**Self-driving display shelf for supermarkets**

**Who and why**
Snack brands pay for promotion stands that shoppers walk past. A display shelf that drives itself to the shoppers, glows and plays an advertisement should sell more, and staff need not move it.

**What it must do**
- Carry 20 kg of packaged goods on four open levels: 7, 7, 3 and 3 kg from the bottom. Goods within reach from all sides, 0.4 to 1.1 m up.
- Show advertisements on a landscape screen of at least 15 inches, mounted to VESA 100. The body below the goods is lit.
- Drive at 0.7 m/s or more among shoppers, and stop within 0.5 m. Stop before stairs. Stop and back away from anything it touches.
- Run 14 hours, then dock and recharge by itself within 9 hours. The dock is a separate project and follows the robot.

**Where it works**
- Indoors, on tiles that are dry or just mopped, with dips and humps of 8 mm.
- Dry ramps up to 1 in 12.

**Limits**
- At most 600 mm across, turning included, and 1.6 m high.
- At most 60 kg empty, so that two people can lift it.

**Abuse and safety**
- A 100 N shove at the top of the screen doesn't overturn it.
- It bears a 150 N lean on any shelf edge and a 400 N kick at floor level.
- A drink spilled on a shelf stays out of the electronics.
- Emergency stop to ISO 13850. Staff can push the robot away even with a flat battery.

**Service**
- Battery, drives and navigation sensor change without dismantling the display.

**Business**
- 200 a year; a middle-priced product.
- The maker is a small robot builder with sheet-metal, machining and plastics suppliers. There is no budget for injection moulds, and one small team assembles by hand.

## Design

**What the brief asks in numbers**

I estimate 53 kg empty, so 73 kg full. With 1.5% rolling resistance (11 N), the load cases are:
- Climbing 1 in 12 at 0.25 m/s²: 73 × (0.81 + 0.25) + 11 = 88 N.
- Braking down it at 0.25 m/s²: 67 N.
- Stopping on the level at 1 m/s²: 62 N.
- Shove at the screen: 100 N, about 1.3 m up.

**Keeping a tall shelf slim and upright**

1. *One central column.* Posts at the rim would be stiffer but stand between shopper and goods. A 44.45 mm square aluminium tube with a 3.2 mm wall leaves every side open and hides the cables. At the top foot bolt the shove gives 100 N × 0.96 m / 5,600 mm³ = 17 MPa, so the robot tips long before the tube suffers.

2. *Weight low, base 520 mm.* The 6.8 kg battery hangs through the chassis plate, 35 to 123 mm above the floor. The lower trays are 444 mm across and the upper two 370. Four swivel casters carry the tower, and three fixed ones at the rim, 1 mm clear of the floor, catch it when it leans. This doesn't reach 100 N. Sideways the limit is 520 N × 0.165 m / 1.315 m = 65 N. A base of 600 mm and ballast to 60 kg together would give only 92 N over the drive wheels. So it needs both, and fixed casters all round, outboard of those wheels: the tipping line must lie more than 100 N × 1.315 m / 589 N = 0.223 m out, by a margin for springs and lean still to be worked out. That costs 80 mm of aisle, and if the bumper leaves the casters too little room, screen and trays must come lower together, because the top cartons only just pass under the screen.

**Driving without losing grip**

3. *Two driven wheels on the middle line.* The robot then turns on the spot within its own 520 mm. Between tyre and battery tray lie 57 mm, of which the suspension arm takes 25. A geared motor in line with the wheel doesn't fit in the rest, so I buy 165 mm hub motors. The climb asks 88 N × 0.0825 m / 2 = 3.6 N m of each, against 6 rated. Standing on the ramp asks 2.5 N m of each spring-applied brake, which holds 4.

4. *Sprung wheels, rigid casters.* Sprung casters would tilt the laser. Rigid drive wheels would hang free at the foot of a ramp, where the gap under them is about 7 mm, as the fixed casters touch down there. Each motor therefore sits in a steel swing arm, which moves the wheel 9.6 mm up and 10.3 mm down between rubber stops. A 180 N spring, 41 mm from the pivot against the axle's 88, gives 84 N at the tyre; the wheel's own weight makes it 126 N.

5. *Pivot only 34 mm above the floor.* Braking unloads the tyres by 34/88 = 0.39 of its force. With friction of 0.4 on wet tile, both tyres brake with 87 N. A pivot at axle height would leave 73 N, only 5 N more than the 80 − 12 = 68 N that the level stop asks with ballast to 60 kg.

**Seeing and touching**

6. *Laser in a slot at 145.5 mm.* On top of the screen it would look over trolleys and children. In the 17 mm gap between lower shell and collar it sees ahead and to both sides. A depth camera and three ultrasonic sensors add to it. Four sensors under the screen watch the floor from 0.6 to 1.5 m out, ahead and behind.

7. *Bumper in two zones.* Two switch strips lie between a 3 mm steel hoop and a rubber skin. A pressed strip bars only travel toward its end, so the robot can back off by itself.

8. *Stopping that doesn't rely on software.* A safety relay makes the driver brake at once, and after 1 s takes off the torque and sets the brakes. The stop button faces upward behind the screen, so a blow on it goes down between the casters. Two pull handles in the rear quarters lift the brakes by cable when the battery is flat.

**Goods, light and spills**

9. *Trays on clamped hubs.* Two aluminium halves grip the column's faces under each tray. Each half also rests on a screw head, so the tray's height doesn't depend on friction. Tray floors are 8 mm opal acrylic.

10. *Lit drum.* Six LED strips on a hexagon light a 3 mm opal drum from inside. The ring above it is about two-thirds open, so the lowest tray glows too.

11. *Spills led past, not kept in.* Silicone seals close the trays round the column. What still gets through leaves the deck by two tubes, passes the electronics and runs off the shell's shoulder.

**Power for a shop day**

12. 25.2 V × 48 Ah = 1,210 Wh, against 72 W × 14 h = 1,008 Wh. At 7 A a full charge takes at least 48/7, about 7 hours. Diodes keep the outside contacts dead without a charger.

**Making 200 a year without injection moulds**

- Chassis, plates and brackets: laser-cut steel, bent where needed. Bracket holes are 5.2 mm for M4, because bends stray.
- Lower shell, wheel arches and screen housing: vacuum-formed ABS, which asks for draft (3° on the shell) and rounded edges.
- Collar, drum and tray rims: flat strips bent hot, so they stay plain cylinders.
- Sensor mounts, ducts, stop pod and camera head: printed nylon, where shapes are intricate and numbers small.
- Hubs and swing arms are milled; pins, posts and spring caps turned.
- The bumper skin alone needs a press mould, for rubber.
- Bought: motors with brakes, casters, battery, computer, driver, safety relay, sensors, display.

**Cables**

- Leads from below cross the scanning gap to the electronics in two ducts; those to the screen climb inside the column between its cross bolts.
- Each motor's leads have a bow that takes up the arm's travel.
- Terminal headers are coded by poles, pitch and key.

**Assembly and service**

1. Weld the hoop to the chassis and the rib to the hoop; fit posts and dowelled clevises.
2. Raise each arm with motor and spring as one; secure with pin and guide bolt. Add the casters.
3. Fit scanner and battery from below.
4. Add switch strips, bumper, lower shell, electronics plate and front collar.
5. Build deck, foot and column aside; bolt them on and close the rear collar.
6. Stack drum, hubs and trays from the bottom up.
7. Add screen, camera head and stop button.

Battery, scanner and drives come out downward, so the robot must be raised. Nobody may reach under 60 kg held by hand or jack: it needs a service stand that locks to the chassis, with height and footing still to be worked out. The rear collar opens with two screws.

**Check against the brief**

| Target | Verdict |
|---|---|
| 20 kg on four levels | To be tested with the lean |
| Reach 0.4 to 1.1 m | Met: tray floors at 441 to 903 mm |
| Screen, VESA 100 | Met: 17.3 inch |
| Lit body | To be tested in shop light |
| 600 mm, 1.6 m | Met: 520 and 1,365 mm; the wider base will fill the 600 |
| 60 kg | 53 kg estimated; to be weighed, as ballast will use up the rest |
| 0.7 m/s among shoppers | 0.8 on open floor; missed on ramps, where it drives at 0.3, and close to people, where it slows to 0.2, or on a ramp to 0.1. At 0.7 the bumper would have to yield 21 + 245 = 266 mm, so I ask the buyer: is 0.7 on open floor enough? |
| Stop in 0.5 m | 0.44 m with 0.15 s delay; wheels in a wet dip may skid; to be tested |
| Stairs | Floor seen out to 1.5 m, against 0.44 m to stop; to be tested |
| Touch, stop, back away | Missed: even at 0.2 m/s, its speed near people, it needs 6 + 20 = 26 mm, and the strip is 9 mm deep; 20° on each side have no strip. At docking speed, 0.06 m/s, it needs 4 mm. The bumper must yield at least 26 mm after the strip has switched, which takes some of the base's width, and the strips must meet at the sides, where a touch on both must still let it go back the way it came. On a ramp, where it brakes at only 0.25 m/s², 0.2 m/s would need 6 + 80 = 86 mm, so near people it slows to 0.1 there: 3 + 20 = 23 mm |
| 14 h, 9 h charge | Run: met by calculation with a new battery; below 1,008/1,210 = 83% of its capacity it falls short, so its ageing must be worked out and the 72 W measured. Charge: about 7 hours, to which the tapering end and the robot's own draw must be added. For a full charge in 9 hours that draw must stay below 7 − 48/9 = 1.7 A, against 72/25.2 = 2.9 A in use, so screen and lights must be off meanwhile; charging time and self-docking to be tested |
| Dips and humps of 8 mm | The drive wheels' travel suffices: 9.6 up, 10.3 down; the rigid casters on a hump are to be tested, above all those to come beside the drive wheels: only 1 mm clear, they could lift the tower by its middle and let it rock |
| Dry ramp | To be tested: with both wheels in an 8 mm dip and a friction of 0.6, braking grip is about 85 N, against 67. Ballast to 60 kg raises the 67 to 80 × (0.81 + 0.25) − 12 = 73 N, for which wheel springs of 150 N would fall short, with a grip of 72 N |
| 100 N shove | Missed: 65 N at most; casters start to lift sideways at (520 − 252) N × 0.11 m / 1.315 m = 22 N |
| 150 N lean, 400 N kick | To be tested |
| Spill | To be tested; the underside is open |
| Emergency stop, pushing by hand | Provided; to be tested |
| Service | To be tested: all three come out downward, but the leads of drives and scanner must first be unplugged in the electronics bay |
| Middle price | Not costed |

The model below doesn't have the changes still called for above: it has the slim base and the shallow bumper, and neither ballast nor stand. Wider footing, ballast, deeper bumper and the buyer's answer hold up its release; the stand must exist before a battery, scanner or drive is first changed.

design.py (build123d, millimetres) builds the pieces and their assembly, and ends with product, the parts list, where each made piece names the folder of its shop programs. Its other words: bodies: what moves as one, the first standing still; joins: how the copies of a body hold; joints: a tree, each at 0 in the pose drawn; holds_by: the pair that keeps a setting, or hand, or load; stops: copies that meet at the end of a range; rolls: how it runs on the floor; springs: their two ends; cables: drawn only; order: each copy with the way it comes from, and how far; show: about six seconds of the product at work; along: threaded on before the wire is fixed; carries: the load of its use; yearly: how many are made in a year; spec: the ratings, loads, sizes and flows of such a product; drives: what moves each axis; tools: tool points with their payload. Part 1 of 4:

FILE: design.py
"""Self-driving retail display shelf: a two-wheel base, a lit drum, four trays and a screen. The front is -y."""

import math
from functools import cache

from build123d import *


LOW = (Align.CENTER, Align.CENTER, Align.MIN)
HIGH = (Align.CENTER, Align.CENTER, Align.MAX)
UP, DOWN, FRONT, BACK, RIGHT, LEFT = (0, 0, 1), (0, 0, -1), (0, -1, 0), (0, 1, 0), (1, 0, 0), (-1, 0, 0)
SIDES = (1, -1)

# Stock and screw holes
PLATE = 6.35
MID_PLATE = 4.76
SHEET = 1.9
BEND_R = 2
WALL = 3  # formed ABS covers
COVER_HOLE = 5.5  # for M4, with room for the plastic to move
CLEAR = {3: 3.4, 4: 4.5, 5: 5.5, 6: 6.6, 8: 9}  # clearance holes, ISO 273 medium
SOCKET_HEADS = {3: (5.5, 2.5), 4: (7, 3), 5: (8.5, 4), 6: (10, 5), 8: (13, 6)}  # head, key
BRACKET_HOLE = 5.2  # for M4, with room for the bends to stray
PILOT_L = 7.5  # for a tapping screw in nylon
WAVE_WASHER, TRAY_WASHER = (9, 4.3, 0.5), (10, 5.3, 1)

# Chassis
CHASSIS_Z = 70
CHASSIS_TOP = CHASSIS_Z + PLATE
CHASSIS_R = 241.5
CHASSIS_FRONT = 229
CAMERA_NOTCH = (116, 203)  # width, distance from the middle
BAND_Z, BAND_T = (27, 74), 3.04
BAND_NOTCH = 21  # degrees each side of the front
BAND_CHAMFER = 0.4  # a hand meets its lower edge when the robot is lifted
BAND_HOLES, BAND_HOLE_Z, BAND_HOLE_D = (77, 103), 33, 6  # azimuths of the two switch strips' leads
RIB_W, RIB_ANGLE = 9, 30  # behind the low front of the band
SCANNER_WINDOW = (76, 147)  # width, distance from the middle
LEAD_HOLE, LEAD_BORE, CABLE_HOLE, CABLE_BORE, BUSH_COLLAR, CABLE_BUSH_L = 12.7, 9.5, 35, 30, 1.5, 7
STRIP_LEAD_AT = (212, 47)
PLUG_NOTCH = (56, 150)  # width and reach: the battery comes down with its plugs

# Drive wheels and their swing arms
TYRE_D, TYRE_W = 165, 45
AXLE_Z = TYRE_D / 2
WHEEL_X = 165
SHAFT_D, SHAFT_FLATS, SHAFT_L = 17, 14, 68
BRAKE_D, BRAKE_L, BRAKE_GAP = 70, 19, 0.3
BRAKE_IN = TYRE_W / 2 + BRAKE_GAP + BRAKE_L / 2
GLAND_L, GLAND_ANGLE = 8, 25  # on the brake's housing
GLANDS = dict(encoder=(8.5, -4, 6.5), phases=(0, -4, 10), brake=(-8.5, -4, 6.5), release=(0, 5.5, 7))  # upward, outboard and size
WHEEL_WINDOW = (51, 182)
BRAKE_WINDOW, ARM_WINDOW = (121, 106), (94, 60)  # inner edge and length
ARM_X, ARM_W, ARM_SWING = 110, 25.4, 6.5  # the swing is 10 mm each way at the wheel
PIVOT_Y, PIVOT_Z, PIVOT_D = -88, 34, 10  # low, so that a newton of braking or driving changes the tyre's load by only 0.39 N
EYE_R = 11
AXLE_RISE = AXLE_Z - PIVOT_Z
ARM_TOP, ARM_NECK, ARM_HEEL, TAIL_END, ARM_FILLET = 1, 26, 60, 14, 5
CLAMP_GAP, CLAMP_PITCH, CLAMP_L, CLAMP_THREAD, CAP_T = 1, 30, 46, 12, 15.875
CLAMP_FACE, NOTCH_W = AXLE_RISE - CLAMP_GAP / 2, SHAFT_D + 0.2
BUSH_D, BUSH_L, BUSH_FLANGE = 12, 10, (16, 1.5)
CLEVIS_T, CLEVIS_R, CLEVIS_L, CLEVIS_PITCH = 3.42, 3.5, 48, 15
CLEVIS_SHOULDER, CLEVIS_TIP, CLEVIS_BEYOND = 14, 16, 10  # its cheeks taper, to clear the caster, and end so far past the pivot
DOWEL, DOWEL_PITCH, DOWEL_HOLE = (5, 10), 36, 5.1  # two dowels set the wheel's toe within 0.2 degrees
CLEVIS_GAP = ARM_W + 2 * BUSH_FLANGE[1] + 0.8
CLEVIS_W = CLEVIS_GAP + 2 * CLEVIS_T
PIN_D, PIN_HEAD, PIN_GRIP = PIVOT_D - 0.05, (14, 2.5), CLEVIS_W + 0.6
PIN_GROOVE, PIN_END = (8, 1.1), 3
SPRING_Y, SPRING_POCKET, SPRING_CAP, SPRING_SPIGOT = -47, (23, 2), (24, 2), (15.4, 4)
SPRING_Z, SPRING_TOP = PIVOT_Z + ARM_TOP - SPRING_POCKET[1], CHASSIS_Z - SPRING_CAP[1]
SPRING_WIRE, SPRING_D, SPRING_COILS, SPRING_FREE = 3, 22, 6, 44  # 180 N, which with the wheel's own weight is 126 N on each tyre
SPRING_L = SPRING_TOP - SPRING_Z
GUIDE_Y, GUIDE, GUIDE_HEAD, GUIDE_THREAD = 42, (8, 45), (13, 5.5, 4), (6, 11)  # shoulder screw ISO 7379
GUIDE_HOLE, GUIDE_HOLE_Y = 15, GUIDE_Y + 1  # in the middle of the tail's arc
GUIDE_WASHER, STOP_PAD = (24, 8.4, 2), (24, 7.6, 3)  # outside, bore, thickness; the pad grips the bolt, and keeps the washer on its head
GUIDE_Z = CHASSIS_Z - GUIDE[1]
BUMP_Z, DROOP_Z = CHASSIS_Z - STOP_PAD[2], GUIDE_Z + GUIDE_WASHER[2] + STOP_PAD[2]

# Casters, as far out as the bumper's band lets them swivel
CASTER_X, CASTER_Y = 128, 147
CASTER_PLATE, CASTER_PITCH, CASTER_T = 60, 46, 2.5
CASTER_D, CASTER_W, CASTER_TRAIL, CASTER_AXLE = 50, 20, 18, 8

# Anti-tip casters: fixed ones at the rim, just clear of the floor, that take a push on the tower
ANTI_TIPS = [(78, -188), (-78, -188), (0, 208)]
ANTI_TIP_PLATE, ANTI_TIP_PITCH, ANTI_TIP_W, ANTI_TIP_LIFT = (38, 44), (28, 32), 16, 1
ANTI_TIP_Z = CASTER_D / 2 + ANTI_TIP_LIFT

# Battery
BATTERY = (158, 226, 88)
TRAY_Z, PAD_T, PAD_L = 30, 3, 110
CUSHION, CUSHION_GAP, CUSHION_PITCH = (32, 20, 6.35), 4.25, (118, 140, 56)  # foam, squeezed by a third; on top, at the sides, at the ends
BATTERY_Z = TRAY_Z + SHEET + PAD_T
TRAY_IN = (BATTERY[0] + 2 * CUSHION_GAP, BATTERY[1] + 2 * CUSHION_GAP)
TRAY_END_W, TRAY_FLANGE, TRAY_LIP = 100, 18, (200, 24)
TRAY_SCREWS, TRAY_SCREW_HOLE = (76, 256), 6.2
STRAP_Y, STRAP_W, STRAP_FOOT, STRAP_SCREW_X = 58, 20, 101, 94
STRAP_H = BATTERY_Z + BATTERY[2] + CUSHION_GAP - CHASSIS_TOP

# Posts, electronics plate and deck
POST_X, POST_Y = 86, 132
POST_AF, POST_L, POST_THREAD = 19.05, 78, 18
SHELF_Z, SHELF_T, SHELF_R = CHASSIS_TOP + POST_L, 3.04, 215
SHELF_TOP = SHELF_Z + SHELF_T
DECK_Z, DECK_R = SHELF_TOP + POST_L, 214
DECK_TOP = DECK_Z + MID_PLATE
FRONT_DUCT, REAR_DUCT = (-136, 64, 24), (180, 104, 34)  # place, length and width
DUCT_WALL, DUCT_FLANGE, DUCT_LIP, DUCT_PLAY = 2, 4, 3, (0.3, 1)  # its lip stands above the electronics plate; play in the shell and in the plate

# Spills: the trays and the shell's top are sealed, and the deck drains onto that top
TRAY_SEAL, TRAY_SEAL_GAP = (4, 3), 3.2  # width and thickness, squeezed by a fifth between the column and the tray's rebate
SEAL_T, SEAL_LAP, SEAL_GRIP = 2, 3, 0.3  # collars round the posts and the scanner
DRAIN_AT, DRAIN, DRAIN_HOLES = (142, 100), (12.7, 0.9), (12.9, 15)  # outside and wall; its holes in the deck and the electronics plate
TRUNK_BUSH_L, LED_LEAD_D = 23, 3  # the bush stands 18 above the deck, inside the column

# Bumper
BUMPER_R, BUMPER_Z, BUMPER_WIDEST = 260, 25, 37
BUMPER_TUCK, BUMPER_CROWN, BUMPER_BROW = 2.5, (6, 62), 2.5  # the crown's radius and angle
SEAM_Z, DIP_Z = 70, 45  # the shell's lower edge, and its dip at the front
DIP_X = (91, 123)
SEAM_GAP = 0.5
BUMPER_IN = CHASSIS_R + BAND_T + 0.1
BUMPER_WALL, BUMPER_LEG, BUMPER_ROOM, BUMPER_SLIT = 4, (3, 55), (254.5, 49), 2.5
BAND_DIP = DIP_Z - SEAM_GAP - BUMPER_WALL
BUMPER_NOTCH, BUMPER_NOTCH_AT = (36, 40, 10), 85  # width, top and draft, and azimuth, where the front zone ends
STRIP, STRIP_Z, STRIP_ARC = (9, 10), 28, 160  # one ahead and one astern

# Lower shell
SHELL_R, SHELL_DRAFT, SHELL_FLAT = 249.5, 3, 13
PILLAR_L = 55
SHELL_TOP = CHASSIS_TOP + PILLAR_L + WALL
SHOULDER_Z, SHOULDER_R, SHOULDER_EDGE = 127, 227, 7
PILLARS = [(s * x, y) for x, y in ((60, -162), (170, 106), (75, 200)) for s in (1, -1)]
POST_HOLE = 24
OVAL, OVAL_Z, OVAL_GROOVE, OVAL_EYES = (95, 42), 74, 5, (22, 6.4)
OVAL_FLANGE, OVAL_EDGE = (6, 2), 1.5
SONAR_D, SONAR_FACE, SONAR_L = 19, 23, 20
SONARS = [(25.5, 100), (96, 106), (-96, 106)]  # azimuth from the front, height
AERIAL_AT, AERIAL_HEADING, AERIAL_L = (-166, -170), 98, 56
AERIAL_HOLE, AERIAL_SOCKET = 6.5, (6.35, 9)  # RP-SMA bulkhead, 1/4-36

# Wheel arches, about the axle at the top of its travel
ARCH_Y, ARCH_Z = -6, 92
ARCH_R, ARCH_W, ARCH_T, ARCH_DRAFT, ARCH_EDGE, ARCH_BLEND = 89, 72, 2, 5, 8, 2
ARCH_FLANGE, ARCH_SLOT, ARCH_HOLE = (80, 176), (70, 166, 8), (68, 134, 14)  # its flange, and its holes in the shell and the electronics plate

# Brackets of the collar and the charging cover
COVER_BRACKET, COVER_NUT_Z, COVER_FOOT_HOLES, FOOT_HOLE = (16, 30, 40), 28, (12, 24), 3.6  # width, foot and height
CLINCH_NUT = (7.9, 2, 5.4, 0.9)  # body and shank

# Charging cover at the rear, with the fuses behind it
CHARGE_Y, CHARGE_Z, CHARGE_T = 240, 100, 5
HATCH, HATCH_PLAY, CHARGE_WINDOW = (150, 42, 6), 0.5, (64, 32, 5)
HATCH_SCREW_AT, HATCH_BRACKET_R, HATCH_BOSS = 165, 238, (15, 10)  # azimuth; the boss and its counterbore
FUSE_AT, FUSE, FUSE_PITCH, BLADE_FUSE = (0, 180), (56, 30, 24), 66, (5, 6, 19)
DIODE_AT, DIODE, DIODE_PITCH = (54, 168), (26, 20, 16), 34
CONTACT, CONTACT_PITCH, CONTACT_STUDS, CONTACT_STUD_L = (56, 10, 1.52), 19, 36, 12
RECEIVER, TERMINAL = (5, 9), (6.5, 0.7, 15)  # the ring terminal's eye, thickness and length
INLET_AT, INLET_D, INLET_L, INLET_HOLE, INLET_FACE, INLET_NUT = 153, 22, 26, 22.5, (28, 1.5), (27, 4)  # azimuth of the socket for a cord charger
XLR = (16, 14, 7.6, 2.4)  # mouth, depth, and circle and size of its three pins, IEC 61076-2-103

# Hand release of the brakes: a pull handle for each, in a pocket of the shell's rear quarter
POCKET_AT, POCKET_R, POCKET = 135, 213, (70, 36, 7)  # azimuth, distance of its floor, and window
POCKET_FOOT, POCKET_PITCH = (100, 24, 5), 88
PULL_D, PULL_L, PULL_HEAD, PULL_NUT, PULL_STROKE = 10, 32, (16, 4), (13, 3), 15
PULL_ROD, PULL_COLLAR, PULL_DEPTH, PULL_GRIP, PULL_OUT = 5, (7, 3), 20, (10, 30), 21

# Scanner and depth camera
SCAN_Z, SCANNER_Y = 145.5, -178
SCANNER_W, SCANNER_BASE, SCANNER_D, SCANNER_H, SCANNER_PLANE, SCANNER_PITCH = 50, 26, 48, 70, 42, 40
SCANNER_Z = SCAN_Z - SCANNER_PLANE
SCANNER_HOLE = SCANNER_D + 5
MOUNT_TOP, MOUNT_FEET, MOUNT_L, MOUNT_SCREWS = 66, 112, 48, (94, 30)
MOUNT_Z = CHASSIS_Z - SHEET
DEPTH_CAMERA, DEPTH_PITCH, DEPTH_BOSS, DEPTH_LEAD = (60, 22, 18), 68, 4, (16, 6)
LENS_BARREL = (6, WALL + OVAL_FLANGE[1] + DEPTH_BOSS)  # the lenses end flush with the oval's face

# Collar
COLLAR_Z, COLLAR_R = 151, 219
RING_T = 6
COLLAR_TOP = DECK_TOP + RING_T
COLLAR_SEAM, COLLAR_SCREW_OFF = 120, 3  # azimuth of the rear door's seams, and of the screws from them
GRILLE_X, GRILLE_Z, GRILLE_PITCH, GRILLE_SLOT = 72, 192, 9.5, (42, 3.4)
RECESS, RECESS_Z, RECESS_Y, RECESS_R = (66, 40), 193, -207, 5
BUTTON_X, SOCKET_X, SWITCH_Z = 14, -10, 196
BUTTON_D, SOCKET_D = 16, 12
BUTTON_L, SOCKET_L, RECESS_T, RECESS_FLANGE, RECESS_DRAFT, BOND_LINE = 25, 20, 2.5, 5, 16, 0.1
RECESS_PLAY, RECESS_LEGS = 0.4, (58, 8)  # pitch and width of the legs

# Electronics: middle on the plate, size, screw pitch
COMPUTER_AT, COMPUTER, COMPUTER_PITCH = (0, -68), (150, 96, 42), (162, 70)
DRIVER_AT, DRIVER, DRIVER_PITCH = (0, 120), (122, 64, 30), (132, 46)
CONTACTOR_AT, CONTACTOR, CONTACTOR_PITCH = (-90, 165), (40, 32, 30), 50
RELAY_AT, RELAY, RELAY_PITCH = (114, 42), (90, 24, 56), 104
IMU_AT, IMU, IMU_PITCH = (-114, 30), (36, 30, 14), 46
SPEAKER_AT, SPEAKER, SPEAKER_PITCH = (72, -177), (44, 20, 56), 30
FAN_AT, FAN, FAN_PITCH = (132, -103), (40, 10), 32
FAN_GUARD, GUARD_SLOT = {-12: 20, -4: 36, 4: 36, 12: 20}, 4.8  # place and length of each slot
EAR_T, SOCKET_H, SOCKET_WALL, PLUG_L = 3, 3, 0.8, 18
# Sockets: mouth, length of the plug, and place of its key
USB, RJ45, XT60, SMA = (12.5, 5.1, 32, 0), (11.9, 8.4, 25, 0), (15.8, 8.3, 22, 4), (4.75, 4.75, 14, None)  # USB-A, IEC 60603-7, XT60 of 30 A, RP-SMA
# Coded terminal headers: poles, pitch, and the pole with the key. Their side latches take only the plug that matches in all three; 7.62 mm bears 32 A and 10.16 mm 41 A
CAN, CONTROL, MIRROR = (3, 3.81, 2), (8, 3.5, 5), (2, 3.5, 2)
COMPUTER_PORTS = dict(left_speaker=(-60, FRONT, 28, (2, 2.5, 1)), service=(SOCKET_X, FRONT, 32, USB), right_speaker=(60, FRONT, 28, (2, 2.5, 2)),  # across, side, height
                      aerial=(-32, LEFT, 18, SMA), media=(2, LEFT, 18, RJ45), inertial=(22, LEFT, 18, USB), supply=(38, LEFT, 18, (2, 5.08, 1)),
                      scanner=(-32, RIGHT, 18, RJ45), depth=(-12, RIGHT, 18, USB), cliff=(6, RIGHT, 18, (4, 2.5, 4)), driver=(22, RIGHT, 18, CAN), sensors=(38, RIGHT, 18, (3, 2.5, 3)))
RELAY_PORTS = dict(release=(-36, BACK, 50, (2, 3.5, 1)), button=(-20, BACK, 50, (4, 3.5, 1)), supply=(10, BACK, 50, (4, 3.5, 4)), mirror=(36, BACK, 50, MIRROR),
                   signal=(-4, BACK, 36, (3, 3.5, 3)), driver=(24, BACK, 36, CONTROL), front_strip=(0, RIGHT, 16, (2, 3.81, 1)), rear_strip=(0, RIGHT, 28, (2, 3.81, 2)),
                   right_brake=(0, RIGHT, 40, (4, 3.5, 2)), left_brake=(0, RIGHT, 51, (4, 3.5, 3)))
BATTERY_PORTS = dict(load=(-16, BACK, 79, XT60), switch=(16, BACK, 55, (2, 3, 1)))
DRIVER_PORTS = dict(supply=(-44, -16, (2, 10.16, 1)), right_phases=(20, 8, (3, 7.62, 3)), left_phases=(-20, 8, (3, 7.62, 1)),
                    right_encoder=(46, 16, (8, 2, 8)), left_encoder=(-46, 16, (8, 2, 1)), computer=(8, -22, CAN), control=(42, -16, CONTROL))
CONTACTOR_PORTS = dict(coil=(-11, -7, (2, 5.08, 2)), mirror=(-11, 7, MIRROR))
CONTACTOR_STUDS, POWER_STUD = dict(line=(10, 8), load=(10, -8)), (5, 10)  # M5 for ring lugs, under rubber boots that are left out
BOARD_T, BOARD_LIFT, BOARD_INSET, BOARD_CORNER = 1.6, 8, 4.5, 3
BOARD_Z = SHELF_TOP + BOARD_LIFT
POWER_AT, POWER_BOARD = (-40, 38), (112, 78)
SENSOR_AT, SENSOR_BOARD = (59, 38), (72, 78)
POWER_PLUGS = dict(supply=(-34, 31), coil=(-21, 32), stop=(-6, 32), light=(9, 32), link=(28, 32),
                   computer=(-32, -31), scanner=(-15, -32), left_fan=(0, -32), right_fan=(15, -32), screen=(34, -31))
SENSOR_PLUGS = dict(link=(-14, 32), left_sonar=(4, 32), right_sonar=(18, 32), bumper=(26, 17), dock=(26, 6), computer=(26, -16), front_sonar=(-20, -32))

# Column and its foot
COLUMN_W, COLUMN_WALL, COLUMN_R, COLUMN_TOP = 44.45, 3.175, 2, 1258
FLANGE_D, FLANGE_PCD, FLANGE_HOLE = 166, 140, 36
CHEEK, CHEEK_TAB, CHEEK_HOLE = (68, 125, 8), (41, 30, 5), 7.2  # reach, height and nose; the tab's place, width and depth
WELD_LAND = 6  # the side cheek stands out so far, for a fillet weld outside the corner
COLUMN_PLUG = (3, 16, 30)  # collar, length, cable hole
COLUMN_Z = DECK_TOP + PLATE
SIDE_BOLTS, REAR_BOLTS = (22, 94), (40, 112)  # above the flange
FOOT_TUBE, FOOT_TUBE_HOLE = (11.112, 6.9, 42), 11.5  # outside, bore and length
CRUSH_HOLE, CRUSH_D, CRUSH_L = 9.5, 9.4, COLUMN_W - 0.25

# Lit drum
DRUM_R, DRUM_T = 201, 3
GROOVE_W, GROOVE_DEPTH, GROOVE_LEAD, DRUM_PLAY = 4, 4, 1, 1.3
DRUM_TAPE = (3, 2)  # foam in the upper groove, which takes up the play
RING_IN, RING_SCREW_R = 184, 190.5
LOWER_RING_R, UPPER_RING_R = 215, 206
RING_HUB_R, RING_SPOKE, RING_CORNER = 62, 14, 5  # of the upper ring
CARRIER_R, CARRIER_T, CARRIER_L, CARRIER_GAP = 91, 1.52, 170, 6  # a hexagon in two halves
CARRIER_FOOT, CARRIER_PITCH, CARRIER_SCREW_R = (70, 26), 50, 108
LED_STRIP, LED_LIFT, LED_HOLE_R = (0.6, 10, 150), 16, 108

# Trays
TRAY_EDGE, RIM_T, RIM_H = 5, 4, 28
TRAY_T, RIM_PLAY = 8, 0.4
LARGE_D, SMALL_D = 444, 370
TRAY_LEVELS = [433 + 154 * k for k in range(4)]  # undersides
HUB_T, HUB_GAP, HUB_PCD = 16, 1.5, 100
HUB_CORNER, HUB_FILLET, HUB_RELIEF, TRAY_HOLE, TRAY_PLAY = 7, 4.2, 3.5, 6.5, 1.5
HUB_BODY, HUB_EAR, HUB_SCREW_X = (84, 43), (120, 14), 52
HUB_LEVELS = [TRAY_LEVELS[0] - RING_T, *TRAY_LEVELS[1:]]  # the lowest hub carries the upper ring too
HUB_STOP = (4, 6)  # each half rests on the head of such a screw in the column
DRUM_Z = COLLAR_TOP - GROOVE_DEPTH
DRUM_H = TRAY_LEVELS[0] - RING_T + GROOVE_DEPTH - DRUM_PLAY - DRUM_Z
LABEL, LABEL_UP = (36, 22, 1), 3
LARGE_LABELS = [(0, -21), (0, 49), (1, -56), (1, -16), (1, 55)]  # tray, azimuth
SMALL_LABELS = [(2, 19), (3, -9), (3, 79), (3, 94)]
SIGN, SIGN_T, SIGN_LEAN, SIGN_FOOT, SIGN_AT = (170, 245), 2, 24.5, 86, (-13, -147)
SIGN_CORNER = 4
CARTON, CARTON_IN = (110, 40, 118), 58  # the goods are set out evenly
BAR, BAR_LEAN, BAR_PITCH, BAR_RING = (32, 10, 125), 25, 35, (14, 145)

# Screen
SCREEN_W, SCREEN_H, SCREEN_Z = 428, 253, 1188.5
SCREEN_CORNERS, SCREEN_EDGE = (7, 14), 5
SCREEN_DRAFT, PICTURE_R = 1.5, 1.8  # draft, and the cutter's corner in the window
PICTURE, PICTURE_UP = (383, 216), 8.5
NOTCH_PLAY = 1  # round the column and the neck
PANEL, PANEL_UP = (398.1, 232.8, 6), 4.5  # the standard 17.3 inch module
GASKET_T, GASKET_GAP, DISPLAY_PAD = 1.5, 1, (14, 220, 3)  # foam, squeezed by a third
RAIL, RAIL_X, RAIL_PITCH, RAIL_TOE = (8.5, 9, 230), 203.8, 68, (30, 7)
FRAME, FRAME_T, FRAME_BEND_R, FRAME_TAB = (417, 232, 8), 3.04, 3.2, (100, 42)
FRAME_SLOT, FRAME_SLOT_UP = (60, 20, 8), -70  # for the display's lead
VESA, BRACKET, BRACKET_BOLTS = 100, (126, 128), 56  # VESA 100 pattern
SPACER_L, SPACER_PITCH, SPACER_UP = 60, (370, 146), 22
MEDIA_X, MEDIA, MEDIA_PITCH, MEDIA_LIFT = -122, (96, 72), (88, 64), 8
VENT_X, VENT_PITCH, VENT_SLOT = -122, 10, (60, 4)
FRAME_Y = -COLUMN_W / 2 - FRAME_T
SCREEN_FRONT = FRAME_Y - RAIL[1] - WALL
SCREEN_BACK = -COLUMN_W / 2 + SPACER_L + WALL
SCREEN_SEAM = (SCREEN_FRONT + SCREEN_BACK) / 2
SCREEN_HALF = SCREEN_BACK - SCREEN_SEAM
SCREEN_TOP = SCREEN_Z + SCREEN_H / 2

# Stop button on a pod behind the screen; it faces upward, so that a blow on it goes down between the casters
STOP_X, STOP_OUT, STOP_D, STOP_L = 120, 27, 22, 45
POD, POD_TOP, POD_EARS, POD_PITCH, POD_SCREW_DROP = (52, 50, 62), 96, (88, 20), 72, 16
STOP_LEAD_HOLE, STOP_LEAD_DROP, RELEASE_UP = 22, 38, -20

# Cliff sensors in the screen's underside: two look ahead and two behind, past the trays, and see the floor from 0.6 to 1.5 m away
CLIFF_X, CLIFF_TILT, CLIFF_Z = 175, 35, SCREEN_Z - SCREEN_H / 2 + 1
CLIFF, CLIFF_PITCH, CLIFF_LENS, CLIFF_SEAT = (24, 16, 10), 30, (8, 3), 10.5
CLIFF_MOUNT, CLIFF_RIDGE, CLIFF_MOUTH, CLIFF_LUG, CLIFF_STUD_Z = (46, 56, 4), 20, 20, (20, 3, 62), (40, 54)
CLIFF_Y, CLIFF_LEAD_Z = (CLIFF_MOUNT[1] - COLUMN_W) / 2, 7.9

# Camera head
HEAD, HEAD_CORNER, HEAD_EDGE = (180, 50, 36), 22, 6
HEAD_WALL = 2.5
LENS_AT, LENS_D = (-59, 27), 12
MIC_AT, MIC_HOLE = (77, 36), 3.5
MIC_D, MIC_T = 6, 3
NECK, NECK_PITCH, NECK_HOLE = (60, 6, 24), 44, (24, 10)
HEAD_SCREW_AT, HEAD_SEAT = (32, 25), 2.5
CAMERA_PITCH, CAMERA_LIFT = 22, 10
HEAD_BOSS, CAMERA_BOSS, HEAD_WELL = (7, 2.3), (5.6, 1.7), (10, 6.8)  # outside and hole


def tan(degrees):
    return math.tan(math.radians(degrees))


def polar(r, degrees):
    return r * math.cos(math.radians(degrees)), r * math.sin(math.radians(degrees))


def grid(dx, dy, middle=(0, 0), turn=0):
    """The corners of a rectangle of holes; with dy = 0, a pair."""
    offsets = [Vector(sx * dx / 2, sy * dy / 2).rotate(Axis.Z, turn) for sy in (SIDES if dy else (0,)) for sx in SIDES]
    return [(middle[0] + v.X, middle[1] + v.Y) for v in offsets]


def circle_of(r, count, start=0):
    return [polar(r, start + 360 * k / count) for k in range(count)]


def board_holes(size, middle=(0, 0)):
    return grid(size[0] - 2 * BOARD_INSET, size[1] - 2 * BOARD_INSET, middle)


def shell_r(z):
    return SHELL_R - (z - SEAM_Z) * tan(SHELL_DRAFT)


def on_shell(azimuth, z, flat=0):
    """A place on the shell's wall, with its z pointing outward and its y upward."""
    return Rot(0, 0, azimuth) * Pos(0, flat - shell_r(z), z) * Rot(90 - SHELL_DRAFT, 0, 0)


def on_round(azimuth, r, z):
    """A place on an upright round wall, with its z pointing outward and its y upward."""
    return Rot(0, 0, azimuth) * Pos(0, -r, z) * Rot(90, 0, 0)


def on_shoulder(x, y):
    """A place on the shell's sloping shoulder, with its z square to it."""
    slope = (SHELL_TOP - SHOULDER_Z) / (shell_r(SHOULDER_Z) - SHOULDER_R)
    r = math.hypot(x, y)
    return Location(Plane((x, y, SHELL_TOP - (r - SHOULDER_R) * slope), z_dir=(slope * x / r, slope * y / r, 1)))


def bent(points, t, r):
    """The section of a bent strip about its middle line."""
    with BuildSketch() as section:
        with BuildLine():
            FilletPolyline(*points, radius=r + t / 2)
        trace(line_width=t)
    return section.sketch


def hat(inside, height, across, t=SHEET):
    """The section of a hat bracket that stands on y = 0; inside and height are clear sizes."""
    half = [(across / 2, t / 2), ((inside + t) / 2, t / 2), ((inside + t) / 2, height + t / 2)]
    return bent(half + [(-x, y) for x, y in reversed(half)], t, BEND_R)


POSTS = grid(2 * POST_X, 2 * POST_Y)
CASTERS = grid(2 * CASTER_X, 2 * CASTER_Y)
CASTER_SCREWS = [p for c in CASTERS for p in grid(CASTER_PITCH, CASTER_PITCH, c)] + [p for c in ANTI_TIPS for p in grid(*ANTI_TIP_PITCH, c)]
CLEVIS_SCREWS = grid(2 * ARM_X, CLEVIS_PITCH, (0, PIVOT_Y))
DOWELS = grid(2 * ARM_X, DOWEL_PITCH, (0, PIVOT_Y))
SPRINGS, GUIDES = grid(2 * ARM_X, 0, (0, SPRING_Y)), grid(2 * ARM_X, 0, (0, GUIDE_Y))
ARCHES = grid(2 * WHEEL_X, 0, (0, ARCH_Y))
STRAPS = grid(2 * STRAP_Y, 0, turn=90)
STRAP_SCREWS = grid(2 * STRAP_SCREW_X, 2 * STRAP_Y)
MOUNT_HOLES = grid(*MOUNT_SCREWS, (0, SCANNER_Y))
COLLAR_SCREW_AT = [s * (COLLAR_SEAM + off) for off in (-COLLAR_SCREW_OFF, COLLAR_SCREW_OFF) for s in SIDES]
COLLAR_BRACKET_R = math.sqrt((COLLAR_R - WALL) ** 2 - (COVER_BRACKET[0] / 2) ** 2)
COLLAR_FEET = [polar(COLLAR_BRACKET_R - back, azimuth - 90) for azimuth in COLLAR_SCREW_AT for back in COVER_FOOT_HOLES]
HATCH_FEET = [polar(HATCH_BRACKET_R - back, s * HATCH_SCREW_AT - 90) for s in SIDES for back in COVER_FOOT_HOLES]
HATCH_SEATS = [on_round(s * HATCH_SCREW_AT, HATCH_BRACKET_R + WALL, CHASSIS_TOP + COVER_NUT_Z) for s in SIDES]
CONTACT_HOLES = grid(CONTACT_STUDS, CONTACT_PITCH, (0, CHARGE_Z))
FUSE_SCREWS, DIODE_SCREWS = grid(FUSE_PITCH, 0, FUSE_AT), grid(DIODE_PITCH, 0, DIODE_AT, 90)
POCKET_SCREWS = [p for s in SIDES for p in grid(POCKET_PITCH, 0, polar(POCKET_R, s * POCKET_AT - 90), s * POCKET_AT)]
PULL_SEATS = [on_round(s * POCKET_AT, POCKET_R, CHARGE_Z) for s in SIDES]
INLET_SEAT = on_shell(INLET_AT, CHARGE_Z)
DRAINS = grid(2 * DRAIN_AT[0], 0, (0, DRAIN_AT[1]))
FANS = grid(2 * FAN_AT[0], 0, (0, FAN_AT[1]))
FAN_SCREWS = [p for f in FANS for p in grid(FAN_PITCH, FAN_PITCH, f)]
SPEAKERS = grid(2 * SPEAKER_AT[0], 0, (0, SPEAKER_AT[1]))
SPEAKER_EAR = SPEAKER[1] / 2 + 5
UNIT_SCREWS = [*grid(*COMPUTER_PITCH, COMPUTER_AT), *grid(*DRIVER_PITCH, DRIVER_AT), *grid(CONTACTOR_PITCH, 0, CONTACTOR_AT), *grid(IMU_PITCH, 0, IMU_AT, 90),
               *grid(RELAY_PITCH, 0, RELAY_AT, 90),
               *(p for x, y in SPEAKERS for p in grid(SPEAKER_PITCH, 0, (x, y + SPEAKER_EAR)))]
BOARD_SCREWS = board_holes(POWER_BOARD, POWER_AT) + board_holes(SENSOR_BOARD, SENSOR_AT)
FLANGE_BOLTS = circle_of(FLANGE_PCD / 2, 6, 45)
RING_SCREWS = circle_of(RING_SCREW_R, 6)
CARRIER_SCREWS = grid(CARRIER_PITCH, 2 * CARRIER_SCREW_R)
LED_ANGLES = range(30, 360, 60)  # six strips light the drum without dark bands
LED_HOLE = polar(LED_HOLE_R, LED_ANGLES[0])
HUB_SCREWS = circle_of(HUB_PCD / 2, 4)
BRACKET_BOLT_Z = [SCREEN_Z + s * BRACKET_BOLTS / 2 for s in SIDES]
RAIL_HOLES = [(k - 1.5) * RAIL_PITCH for k in range(4)]
HUB_STOP_Z = [z - HUB_T - SOCKET_HEADS[HUB_STOP[0]][0] / 2 for z in HUB_LEVELS]
FOOT_BOLTS = [(RIGHT, z) for z in SIDE_BOLTS] + [(FRONT, z) for z in REAR_BOLTS]  # the side of the head, and the height
SPACERS = grid(*SPACER_PITCH, (0, SPACER_UP)) + grid(POD_PITCH, 0, (STOP_X, POD_TOP - POD_SCREW_DROP))
CLIFF_STUDS = [(s * CLIFF_X, CLIFF_Z + z - SCREEN_Z) for s in SIDES for z in CLIFF_STUD_Z]
CLIFF_SLOPES = [Pos(0, s * CLIFF_SEAT, CLIFF_RIDGE - CLIFF_SEAT * tan(CLIFF_TILT)) * Rot(-s * CLIFF_TILT, 0, 0) for s in SIDES]
FRAME_STUDS = grid(VESA, VESA) + SPACERS + CLIFF_STUDS
MEDIA_HOLES = grid(*MEDIA_PITCH, (MEDIA_X, 0))
GRILLE_SLOTS = [(s * GRILLE_X + k * GRILLE_PITCH, GRILLE_Z) for s in SIDES for k in range(-2, 3)]
VENT_SLOTS = [(VENT_X + k * VENT_PITCH, 0) for k in range(-4, 5)]


# ---------------------------------------------------------------- frame

def make_chassis_plate():
    with BuildPart() as plate:
        with BuildSketch():
            Circle(CHASSIS_R)
            with Locations((0, -CHASSIS_FRONT)):
                Rectangle(2 * CHASSIS_R, 40, align=(Align.CENTER, Align.MAX), mode=Mode.SUBTRACT)
            with Locations((0, -CAMERA_NOTCH[1] - 30)):
                RectangleRounded(CAMERA_NOTCH[0], 60, 4, mode=Mode.SUBTRACT)
            with Locations((0, -SCANNER_WINDOW[1] - 40)):
                RectangleRounded(SCANNER_WINDOW[0], 80, 4, mode=Mode.SUBTRACT)
            RectangleRounded(*TRAY_IN, 4, mode=Mode.SUBTRACT)
            RectangleRounded(*PLUG_NOTCH, 4, align=(Align.CENTER, Align.MIN), mode=Mode.SUBTRACT)
            with Locations(*grid(2 * WHEEL_X, 0)):
                RectangleRounded(*WHEEL_WINDOW, 6, mode=Mode.SUBTRACT)
            for edge, length in (BRAKE_WINDOW, ARM_WINDOW):
                with Locations(*grid(WHEEL_X + edge, 0)):
                    RectangleRounded(WHEEL_X - edge, length, 3, mode=Mode.SUBTRACT)
        extrude(amount=PLATE)
        for d, places in ((CLEAR[8], POSTS), (LEAD_HOLE, [STRIP_LEAD_AT]), (6, CLEVIS_SCREWS + GUIDES), (5, CASTER_SCREWS + grid(*TRAY_SCREWS) + SPRINGS), (DOWEL[0], DOWELS),
                          (4, PILLARS + STRAP_SCREWS + MOUNT_HOLES + FUSE_SCREWS + POCKET_SCREWS), (3, HATCH_FEET + DIODE_SCREWS)):
            with Locations(*places):
                Hole(d / 2)
    return plate.part


def make_bumper_band():
    """A rolled hoop round the chassis that backs the switch strips; low at the front, where the shell dips."""
    with BuildPart() as band:
        with BuildSketch(Plane.XY.offset(BAND_Z[0])):
            Circle(CHASSIS_R + BAND_T)
            Circle(CHASSIS_R, mode=Mode.SUBTRACT)
        extrude(amount=BAND_Z[1] - BAND_Z[0])
        with BuildSketch(Plane.XY.offset(BAND_DIP)):
            Polygon((0, 0), polar(2 * CHASSIS_R, -90 - BAND_NOTCH), polar(2 * CHASSIS_R, -90 + BAND_NOTCH), align=None)
        extrude(amount=BAND_Z[1], mode=Mode.SUBTRACT)
        for end in (0, -1):
            chamfer(band.edges().group_by(Axis.Z)[end].filter_by(GeomType.CIRCLE), BAND_CHAMFER)
        with Locations(*(on_round(azimuth, CHASSIS_R, BAND_HOLE_Z) for azimuth in BAND_HOLES)):
            Cylinder(BAND_HOLE_D / 2, 10, mode=Mode.SUBTRACT)
    return band.part


def make_bumper_rib():
    """Stiffens the low front of the band against a kick."""
    with BuildPart() as rib:
        with BuildSketch():
            Circle(CHASSIS_R)
            Circle(CHASSIS_R - RIB_W, mode=Mode.SUBTRACT)
            Polygon((0, 0), polar(2 * CHASSIS_R, -90 - RIB_ANGLE), polar(2 * CHASSIS_R, -90 + RIB_ANGLE), align=None, mode=Mode.INTERSECT)
        extrude(amount=MID_PLATE)
    return rib.part


def make_post():
    with BuildPart() as post:
        with BuildSketch():
            RegularPolygon(POST_AF / 2, 6, major_radius=False)
        extrude(amount=POST_L)
        for end in (Plane.XY.offset(POST_L), Plane(origin=(0, 0, 0), z_dir=DOWN)):
            with Locations(end):
                CounterSinkHole(4, 4.5, POST_THREAD, 90)
                Hole(3.4, POST_THREAD + 5)
    return post.part


def make_electronics_plate():
    with BuildPart() as plate:
        with BuildSketch():
            Circle(SHELF_R)
            with Locations(*ARCHES):
                RectangleRounded(*ARCH_HOLE, mode=Mode.SUBTRACT)
            with Locations((0, SCANNER_Y)):
                Circle(SCANNER_HOLE / 2, mode=Mode.SUBTRACT)
            for y, length, width in (FRONT_DUCT, REAR_DUCT):
                with Locations((0, y)):
                    SlotOverall(length + 2 * DUCT_PLAY[1], width + 2 * DUCT_PLAY[1], mode=Mode.SUBTRACT)
            with Locations(*FANS):  # finger guards
                for dy, length in FAN_GUARD.items():
                    with Locations((0, dy)):
                        SlotOverall(length, GUARD_SLOT, mode=Mode.SUBTRACT)
        extrude(amount=SHELF_T)
        for d, places in ((CLEAR[8], POSTS), (DRAIN_HOLES[1], DRAINS), (3, UNIT_SCREWS + BOARD_SCREWS + FAN_SCREWS + COLLAR_FEET)):
            with Locations(*places):
                Hole(d / 2)
    return plate.part


def cable_duct(length, width):
    """A chimney for the harness, cemented under the shell's top: it crosses the scanning gap, and nothing runs into it from that top or from the electronics plate."""
    with BuildPart() as duct:
        with BuildSketch():
            SlotOverall(length + 2 * DUCT_FLANGE, width + 2 * DUCT_FLANGE)
        extrude(amount=-DUCT_WALL)
        with BuildSketch():
            SlotOverall(length, width)
        extrude(amount=SHELF_TOP + DUCT_LIP - SHELL_TOP + WALL)
        chamfer(duct.edges().group_by(Axis.Z)[-1], 0.5)
        with BuildSketch():
            SlotOverall(length - 2 * DUCT_WALL, width - 2 * DUCT_WALL)
        extrude(amount=POST_L, both=True, mode=Mode.SUBTRACT)
        for end, r in ((0, 1.5), (-1, 0.8)):
            fillet(duct.faces().sort_by(Axis.Z)[end].inner_wires()[0].edges(), r)
    return duct.part


def make_cable_duct():
    return cable_duct(*FRONT_DUCT[1:])


def make_rear_cable_duct():
    return cable_duct(*REAR_DUCT[1:])


def make_post_seal():
    with BuildPart() as seal:
        with BuildSketch():
            Circle(POST_HOLE / 2 + SEAL_LAP)
            RegularPolygon(POST_AF / 2 - SEAL_GRIP, 6, major_radius=False, mode=Mode.SUBTRACT)
        extrude(amount=SEAL_T)
    return seal.part


def make_scanner_seal():
    return ring(SCANNER_HOLE + 2 * SEAL_LAP, SCANNER_D - 2 * SEAL_GRIP, SEAL_T)


def make_drain_tube():
    """Lies flush in the deck, and leads a spill past the electronics."""
    return ring(DRAIN[0], DRAIN[0] - 2 * DRAIN[1], DECK_TOP - COLLAR_Z)


def make_deck():
    with BuildPart() as deck:
        Cylinder(DECK_R, MID_PLATE, align=LOW)
        for d, places in ((CABLE_HOLE, [(0, 0)]), (CLEAR[8], POSTS + FLANGE_BOLTS), (LEAD_HOLE, [LED_HOLE]), (DRAIN_HOLES[0], DRAINS), (4, RING_SCREWS + CARRIER_SCREWS)):
            with Locations(*places):
                Hole(d / 2)
    return deck.part


# ---------------------------------------------------------------- suspension

def make_clevis():
    """Hangs under the chassis on two screws and two dowels."""
    eye_z, leg = CHASSIS_Z - PIVOT_Z, (CLEVIS_GAP + CLEVIS_T) / 2
    top = eye_z + CLEVIS_BEYOND
    half = [(CLEVIS_L / 2, 0), (CLEVIS_L / 2, CLEVIS_SHOULDER), (CLEVIS_TIP / 2, top)]
    with BuildPart() as clevis:
        with BuildSketch(Plane.XZ):
            add(bent([(-leg, top), (-leg, CLEVIS_T / 2), (leg, CLEVIS_T / 2), (leg, top)], CLEVIS_T, CLEVIS_R))
        extrude(amount=CLEVIS_L / 2, both=True)
        with BuildSketch(Plane.YZ) as side:
            Polygon(*half, *((-y, z) for y, z in reversed(half)), align=None)
            fillet(side.vertices().group_by(Axis.Y)[-1], 8)
        extrude(amount=CLEVIS_W, both=True, mode=Mode.INTERSECT)
        with Locations(Plane.YZ.shift_origin((0, 0, eye_z))):
            Hole(PIVOT_D / 2)
        for d, pitch in ((CLEAR[6], CLEVIS_PITCH), (DOWEL_HOLE, DOWEL_PITCH)):
            with Locations(*grid(pitch, 0, turn=90)):
                Hole(d / 2)
    return clevis.part


def on_tail(y, stop_z, swing):
    """A point, y behind the pivot, of the face that lies flat on a stop at that swing."""
    return y, (stop_z - PIVOT_Z) / math.cos(math.radians(swing)) - y * tan(swing)


def arm_outline():
    """The swing arm from the side, about its pivot: spring seat, clamp for the motor's shaft, and a wedge of a tail between the stops."""
    front, rear, end = -PIVOT_Y - CLAMP_L / 2, -PIVOT_Y + CLAMP_L / 2, GUIDE_Y - PIVOT_Y + TAIL_END
    below, above = ([on_tail(y, z, swing) for y in (rear, end)] for z, swing in ((DROOP_Z, -ARM_SWING), (BUMP_Z, ARM_SWING)))
    with BuildSketch() as outline:
        with BuildLine():
            Polyline((0, -EYE_R), (ARM_HEEL, -EYE_R), *below, *reversed(above), (rear, CLAMP_FACE), (front, CLAMP_FACE), (front, ARM_TOP), (ARM_NECK, ARM_TOP), (EYE_R / 2, EYE_R), (0, EYE_R))
            ThreePointArc((0, EYE_R), (-EYE_R, 0), (0, -EYE_R))
        make_face()
        rounded = [(ARM_HEEL, -EYE_R), below[0], above[0], (front, ARM_TOP), (ARM_NECK, ARM_TOP), (EYE_R / 2, EYE_R)]
        fillet([v for v in outline.vertices() if any(math.dist((v.X, v.Y), p) < 0.01 for p in rounded)], ARM_FILLET)
    return outline.sketch


def make_swing_arm():
    with BuildPart() as arm:
        with BuildSketch(Plane.YZ):
            add(arm_outline())
        extrude(amount=ARM_W / 2, both=True)
        for side in SIDES:
            with Locations(Plane((side * ARM_W / 2, 0, 0), z_dir=(side, 0, 0))):
                CounterSinkHole(BUSH_D / 2, BUSH_D / 2 + 0.4, ARM_W, 90)
        with Locations((0, -PIVOT_Y, AXLE_RISE)):  # takes the flats of the motor shaft
            Box(ARM_W, NOTCH_W, SHAFT_FLATS, mode=Mode.SUBTRACT)
        with Locations(*((x, y, CLAMP_FACE) for x, y in grid(CLAMP_PITCH, 0, (0, -PIVOT_Y), 90))):
            Hole(3, CLAMP_THREAD)
            Hole(2.5, CLAMP_THREAD + 4)
        with Locations((0, SPRING_Y - PIVOT_Y, ARM_TOP)):
            Hole(SPRING_POCKET[0] / 2, SPRING_POCKET[1])
        with Locations((0, GUIDE_HOLE_Y - PIVOT_Y, CLAMP_FACE)):
            Hole(GUIDE_HOLE / 2)
    return arm.part


def make_axle_cap():
    with BuildPart() as cap:
        Box(ARM_W, CLAMP_L, CAP_T, align=HIGH)
        with Locations((0, 0, CLAMP_GAP / 2)):
            Box(ARM_W, NOTCH_W, SHAFT_FLATS, mode=Mode.SUBTRACT)
        with Locations(*grid(CLAMP_PITCH, 0, turn=90)):
            Hole(CLEAR[6] / 2)
    return cap.part


def make_pivot_pin():
    length = PIN_GRIP + PIN_GROOVE[1] + PIN_END
    with BuildPart() as pin:
        Cylinder(PIN_D / 2, length, align=LOW)
        chamfer(pin.edges().group_by(Axis.Z)[-1], 0.8)
        Cylinder(PIN_HEAD[0] / 2, PIN_HEAD[1], align=HIGH)
        with BuildSketch(Plane.XY.offset(PIN_GRIP)):  # DIN 6799 groove
            Circle(PIN_D)
            Circle(PIN_GROOVE[0] / 2, mode=Mode.SUBTRACT)
        extrude(amount=PIN_GROOVE[1], mode=Mode.SUBTRACT)
    return pin.part


def make_spring_cap():
    with BuildPart() as cap:
        Cylinder(SPRING_SPIGOT[0] / 2, SPRING_SPIGOT[1], align=HIGH)
        chamfer(cap.edges().group_by(Axis.Z)[0], 0.8)
        Cylinder(SPRING_CAP[0] / 2, SPRING_CAP[1], align=LOW)
        Hole(CLEAR[5] / 2)
    return cap.part


def ring(outer, inner, length):
    with BuildPart() as part:
        Cylinder(outer / 2, length, align=LOW)
        Hole(inner / 2)
    return part.part


def make_spring():
    return ring(SPRING_D, SPRING_D - 2 * SPRING_WIRE, SPRING_L)


def make_stop_pad():
    return ring(*STOP_PAD)


# ---------------------------------------------------------------- battery and low sensors

def make_battery_tray():
    """Hangs under the chassis, and comes down with the battery."""
    depth = CHASSIS_Z - TRAY_Z - SHEET / 2
    end, side = (TRAY_IN[1] + SHEET) / 2, (TRAY_IN[0] + SHEET) / 2
    half = [(end + TRAY_FLANGE, depth), (end, depth), (end, SHEET / 2)]
    with BuildPart() as tray:
        with BuildSketch():
            RectangleRounded(TRAY_IN[0] - 2 * BEND_R, TRAY_IN[1] - 2 * BEND_R, 6)
        extrude(amount=SHEET)
        with BuildSketch(Plane.YZ):
            add(bent(half + [(-y, z) for y, z in reversed(half)], SHEET, BEND_R))
        extrude(amount=TRAY_END_W / 2, both=True)
        with BuildSketch(Plane.XZ):
            add(bent([(-side, TRAY_LIP[1]), (-side, SHEET / 2), (side, SHEET / 2), (side, TRAY_LIP[1])], SHEET, BEND_R))
        extrude(amount=TRAY_LIP[0] / 2, both=True)
        with Locations(*grid(*TRAY_SCREWS)):
            Hole(TRAY_SCREW_HOLE / 2)
    return tray.part


def make_battery_strap():
    with BuildPart() as strap:
        with BuildSketch(Plane.XZ):
            add(hat(TRAY_IN[0], STRAP_H, 2 * STRAP_FOOT))
        extrude(amount=STRAP_W / 2, both=True)
        with Locations(*grid(2 * STRAP_SCREW_X, 0)):
            Hole(BRACKET_HOLE / 2)
    return strap.part


def make_battery_pad():
    with BuildPart() as pad:
        with BuildSketch():
            RectangleRounded(PAD_L, STRAP_W, 2)
        extrude(amount=PAD_T)
    return pad.part


def make_battery_cushion():
    with BuildPart() as cushion:
        with BuildSketch():
            RectangleRounded(*CUSHION[:2], 2)
        extrude(amount=CUSHION[2])
    return cushion.part

def make_scanner_bracket():
    """Carries the scanner, and goes up through the chassis with it."""
    top = SCANNER_Z - MOUNT_Z
    with BuildPart() as bracket:
        with BuildSketch(Plane.XZ):
            add(hat(MOUNT_TOP, top - SHEET, MOUNT_FEET))
        extrude(amount=MOUNT_L / 2, both=True)
        with Locations(*grid(*MOUNT_SCREWS)):
            Hole(BRACKET_HOLE / 2)
        with Locations(*grid(SCANNER_PITCH, SCANNER_PITCH)):
            Hole(CLEAR[3] / 2)
    return bracket.part


def make_cover_bracket():
    """Stands on y = 0 with its foot behind it, and carries a clinch nut."""
    width, foot, height = COVER_BRACKET
    with BuildPart() as bracket:
        with BuildSketch(Plane.YZ):
            add(bent([(foot, SHEET / 2), (SHEET / 2, SHEET / 2), (SHEET / 2, height)], SHEET, BEND_R))
        extrude(amount=width / 2, both=True)
        fillet(bracket.edges().filter_by(Axis.Y).group_by(Axis.Z)[-1], 3)
        with Locations(*((0, y) for y in COVER_FOOT_HOLES)):
            Hole(FOOT_HOLE / 2)
        with Locations(Plane.XZ.shift_origin((0, 0, COVER_NUT_Z))):
            Hole(CLINCH_NUT[2] / 2)
    return bracket.part


def make_charging_cover():
    """Shuts the shell's rear hatch, and insulates the two charging plates in its recess."""
    floor = Plane((0, CHARGE_Y, CHARGE_Z), RIGHT, BACK)
    with BuildPart() as cover:
        with BuildSketch(floor):
            RectangleRounded(HATCH[0] - 2 * HATCH_PLAY, HATCH[1] - 2 * HATCH_PLAY, HATCH[2] - HATCH_PLAY)
        extrude(amount=20, both=True)
        add(shell_form(WALL, DIP_Z - 1), mode=Mode.SUBTRACT)
        with BuildSketch(floor.offset(-CHARGE_T)):
            RectangleRounded(CHARGE_WINDOW[0] + 2 * WALL, CHARGE_WINDOW[1] + 2 * WALL, CHARGE_WINDOW[2] + WALL)
        extrude(amount=20)
        with Locations(*(seat * Pos(0, 0, -WALL) for seat in HATCH_SEATS)):
            Cylinder(HATCH_BOSS[0] / 2, 20, align=LOW)
        add(shell_form(0, DIP_Z), mode=Mode.INTERSECT)
        with BuildSketch(floor):
            RectangleRounded(*CHARGE_WINDOW)
        extrude(amount=20, mode=Mode.SUBTRACT)
        with Locations(*(seat * Pos(0, 0, 10) for seat in HATCH_SEATS)):
            CounterBoreHole(COVER_HOLE / 2, HATCH_BOSS[1] / 2, 10, 10 + WALL)
        with BuildSketch(floor):
            with Locations(*grid(CONTACT_STUDS, CONTACT_PITCH)):
                Circle(3.6 / 2)
            Circle(RECEIVER[0] / 2 + 0.1)
        extrude(amount=-CHARGE_T, mode=Mode.SUBTRACT)
    return cover.part


def make_charging_plate():
    with BuildPart() as plate:
        with BuildSketch():
            RectangleRounded(*CONTACT[:2], 2)
        extrude(amount=CONTACT[2])
        with Locations(*grid(CONTACT_STUDS, 0)):
            Hole(1.5)
    return plate.part


def make_release_pocket():
    """Stands on the chassis behind a window of the shell, and carries a brake's pull handle; it opens toward +y."""
    floor = Plane((0, POCKET_R, CHARGE_Z), RIGHT, BACK)
    with BuildPart() as pocket:
        with BuildSketch(floor.offset(-WALL)):
            RectangleRounded(POCKET[0] + 2 * WALL, POCKET[1] + 2 * WALL, POCKET[2] + WALL)
        extrude(amount=SHELL_R - POCKET_R + WALL)
        add(shell_form(WALL + SEAM_GAP, DIP_Z - 1), mode=Mode.INTERSECT)
        with BuildSketch(Plane.XY.offset(CHASSIS_TOP)):
            with Locations((0, POCKET_R)):
                RectangleRounded(*POCKET_FOOT[:2], 4)
                with Locations(*grid(POCKET_PITCH, 0)):
                    Circle(CLEAR[4] / 2, mode=Mode.SUBTRACT)
        extrude(amount=POCKET_FOOT[2])
        with BuildSketch(floor):
            RectangleRounded(*POCKET)
        extrude(amount=SHELL_R - POCKET_R, mode=Mode.SUBTRACT)
        with Locations(floor):
            Hole(PULL_D / 2 + 0.2, WALL)
    return pocket.part


# ---------------------------------------------------------------- bumper, lower shell and collar

def dip(lower):
    """All that lies above the dipping seam at the front, lowered by so much."""
    half = [(DIP_X[0], DIP_Z - lower), (2 * DIP_X[1] - DIP_X[0], 2 * SEAM_Z - DIP_Z - lower)]
    with BuildPart() as wedge:
        with BuildSketch(Plane.XZ):
            Polygon(*half, *((-x, z) for x, z in reversed(half)), align=None)
        extrude(amount=2 * BUMPER_R)
    return wedge.part


@cache
def bumper_room():
    """The hollow under the bumper, where the band and the switch strips lie, and its notch at each side."""
    top = SEAM_Z - SEAM_GAP - BUMPER_WALL - 1
    with BuildPart() as room:
        with BuildSketch(Plane.XZ):
            with BuildLine():
                leg, foot = BUMPER_IN + BUMPER_LEG[0], BUMPER_LEG[1]
                Polyline(BUMPER_ROOM, (BUMPER_ROOM[0], 0), (0, 0), (0, foot), (leg, foot), (leg, top), (leg + BUMPER_SLIT, top))
                RadiusArc((leg + BUMPER_SLIT, top), BUMPER_ROOM, 30)
            make_face()
        revolve(axis=Axis.Z)
        add(dip(SEAM_GAP + BUMPER_WALL), mode=Mode.SUBTRACT)
        width, height, lean = BUMPER_NOTCH
        for side in SIDES:
            with BuildSketch(Plane(on_round(side * BUMPER_NOTCH_AT, BUMPER_IN, 0))) as notch:
                Trapezoid(width + 2 * BUMPER_Z * tan(lean), height, 90 - lean, align=(Align.CENTER, Align.MIN))
                fillet(notch.vertices().group_by(Axis.Y)[-1], BUMPER_WALL)
            extrude(amount=BUMPER_R - BUMPER_IN + BUMPER_WALL)
    return room.part


@cache
def make_bumper():
    top = SEAM_Z - SEAM_GAP
    with BuildPart() as bumper:
        with BuildSketch(Plane.XZ):
            with BuildLine():
                Polyline((BUMPER_R - BUMPER_TUCK, BUMPER_Z), (0, BUMPER_Z), (0, top), (SHELL_R, top))
                crown = JernArc((SHELL_R, top), (1, 0), BUMPER_CROWN[0], -BUMPER_CROWN[1])
                TangentArc((BUMPER_R, BUMPER_WIDEST), crown @ 1, tangent=(0, 1))
                TangentArc((BUMPER_R, BUMPER_WIDEST), (BUMPER_R - BUMPER_TUCK, BUMPER_Z), tangent=(0, -1))
            make_face()
        revolve(axis=Axis.Z)
        with BuildSketch():  # the lip reaches under the shell's flat panel
            Circle(BUMPER_IN)
            with Locations((0, SHELL_FLAT + WALL - shell_r(DIP_Z))):
                Rectangle(2 * BUMPER_R, 40, align=(Align.CENTER, Align.MAX), mode=Mode.SUBTRACT)
        extrude(amount=SEAM_Z, mode=Mode.SUBTRACT)
        add(dip(SEAM_GAP), mode=Mode.SUBTRACT)
        add(bumper_room(), mode=Mode.SUBTRACT)
        brow = bumper.edges().filter_by(lambda e: e.center().Y < 0 and abs(e.center().Z - DIP_Z + SEAM_GAP) < 0.01 and math.hypot((e @ 0.5).X, (e @ 0.5).Y) > BUMPER_ROOM[0])
        chamfer(brow, BUMPER_BROW)
    return bumper.part


@cache
def shell_form(inset, bottom):
    """The lower shell as a solid down to bottom: its outside, or its inside if inset by the wall."""
    half = [(shell_r(bottom - inset), bottom - inset), (shell_r(SHOULDER_Z), SHOULDER_Z), (SHOULDER_R, SHELL_TOP)]
    with BuildSketch() as section:
        Polygon(*half, *((-r, z) for r, z in reversed(half)), align=None)
        fillet(section.vertices().group_by(Axis.Y)[1], SHOULDER_EDGE)
        if inset:
            offset(amount=-inset)
    with BuildPart() as form:
        with BuildSketch(Plane.XZ):
            add(section.sketch)
            split(bisect_by=Plane.YZ)
        revolve(axis=Axis.Z)
        with BuildSketch(Plane.YZ):  # the flat front panel, with the same shoulder
            with Locations((SHELL_FLAT, 0)):
                add(section.sketch)
        extrude(amount=2 * SHELL_R, both=True, mode=Mode.INTERSECT)
    return form.part


def shell_top_openings():
    with BuildSketch() as openings:
        with Locations(*POSTS):
            Circle(POST_HOLE / 2)
        with Locations((0, SCANNER_Y)):
            Circle(SCANNER_HOLE / 2)
        for y, length, width in (FRONT_DUCT, REAR_DUCT):
            with Locations((0, y)):
                SlotOverall(length + 2 * DUCT_PLAY[0], width + 2 * DUCT_PLAY[0])
        with Locations(*ARCHES):
            RectangleRounded(*ARCH_SLOT)
    return openings.sketch


@cache
def make_lower_shell():
    with BuildPart() as shell:
        add(shell_form(0, DIP_Z))
        add(shell_form(WALL, DIP_Z - 1), mode=Mode.SUBTRACT)
        with BuildPart(mode=Mode.SUBTRACT):  # trimmed to the seam
            Cylinder(2 * SHELL_R, SEAM_Z, align=LOW)
            add(dip(0), mode=Mode.SUBTRACT)
        with BuildSketch(Plane.XY.offset(SHELL_TOP)):
            add(shell_top_openings())
            with Locations(*PILLARS):
                Circle(COVER_HOLE / 2)
        extrude(amount=-WALL, mode=Mode.SUBTRACT)
        with BuildSketch(Plane.XZ):
            with Locations((0, OVAL_Z)):
                SlotOverall(*OVAL)
        extrude(amount=BUMPER_R, mode=Mode.SUBTRACT)
        with BuildSketch(Plane.XZ):
            with Locations((0, CHARGE_Z)):
                RectangleRounded(*HATCH)
        extrude(amount=-BUMPER_R, mode=Mode.SUBTRACT)
        for seat in PULL_SEATS:
            with BuildSketch(Plane(seat)):
                RectangleRounded(*POCKET)
            extrude(amount=BUMPER_R - POCKET_R, mode=Mode.SUBTRACT)
        with Locations(INLET_SEAT):
            Cylinder(INLET_HOLE / 2, 4 * WALL, mode=Mode.SUBTRACT)
        with Locations(*(on_shell(*s) for s in SONARS)):
            Cylinder(SONAR_D / 2, 4 * WALL, mode=Mode.SUBTRACT)
        with Locations(on_shoulder(*AERIAL_AT)):
            Cylinder(AERIAL_HOLE / 2, 4 * WALL, mode=Mode.SUBTRACT)
    return shell.part


def arch_form(inset, base):
    """A wheel arch on a base of that size, as a solid: its outside, or its inside if inset by the wall."""
    seat = SHELL_TOP - WALL - ARCH_Z - inset
    with BuildPart() as form:
        with BuildSketch() as section:
            Trapezoid(ARCH_W - 2 * inset, ARCH_R - inset, 90 - ARCH_DRAFT, align=(Align.CENTER, Align.MIN))
            fillet(section.vertices().group_by(Axis.Y)[-1], ARCH_EDGE - inset)
        revolve(axis=Axis.X, revolution_arc=180)
        split(bisect_by=Plane.XY.offset(seat))
        with Locations((0, 0, seat)):
            Box(*base, align=HIGH)
        fillet(form.faces().filter_by(Plane.XY).sort_by(Axis.Z)[-1].inner_wires()[0].edges(), ARCH_BLEND + inset)
    return form.part


def make_wheel_arch():
    """Stands up through the shell's top, cemented under it."""
    with BuildPart() as arch:
        add(arch_form(0, (*ARCH_FLANGE, ARCH_T)))
        add(arch_form(ARCH_T, (2 * ARCH_R, 2 * ARCH_R, ARCH_T)), mode=Mode.SUBTRACT)
    return arch.part
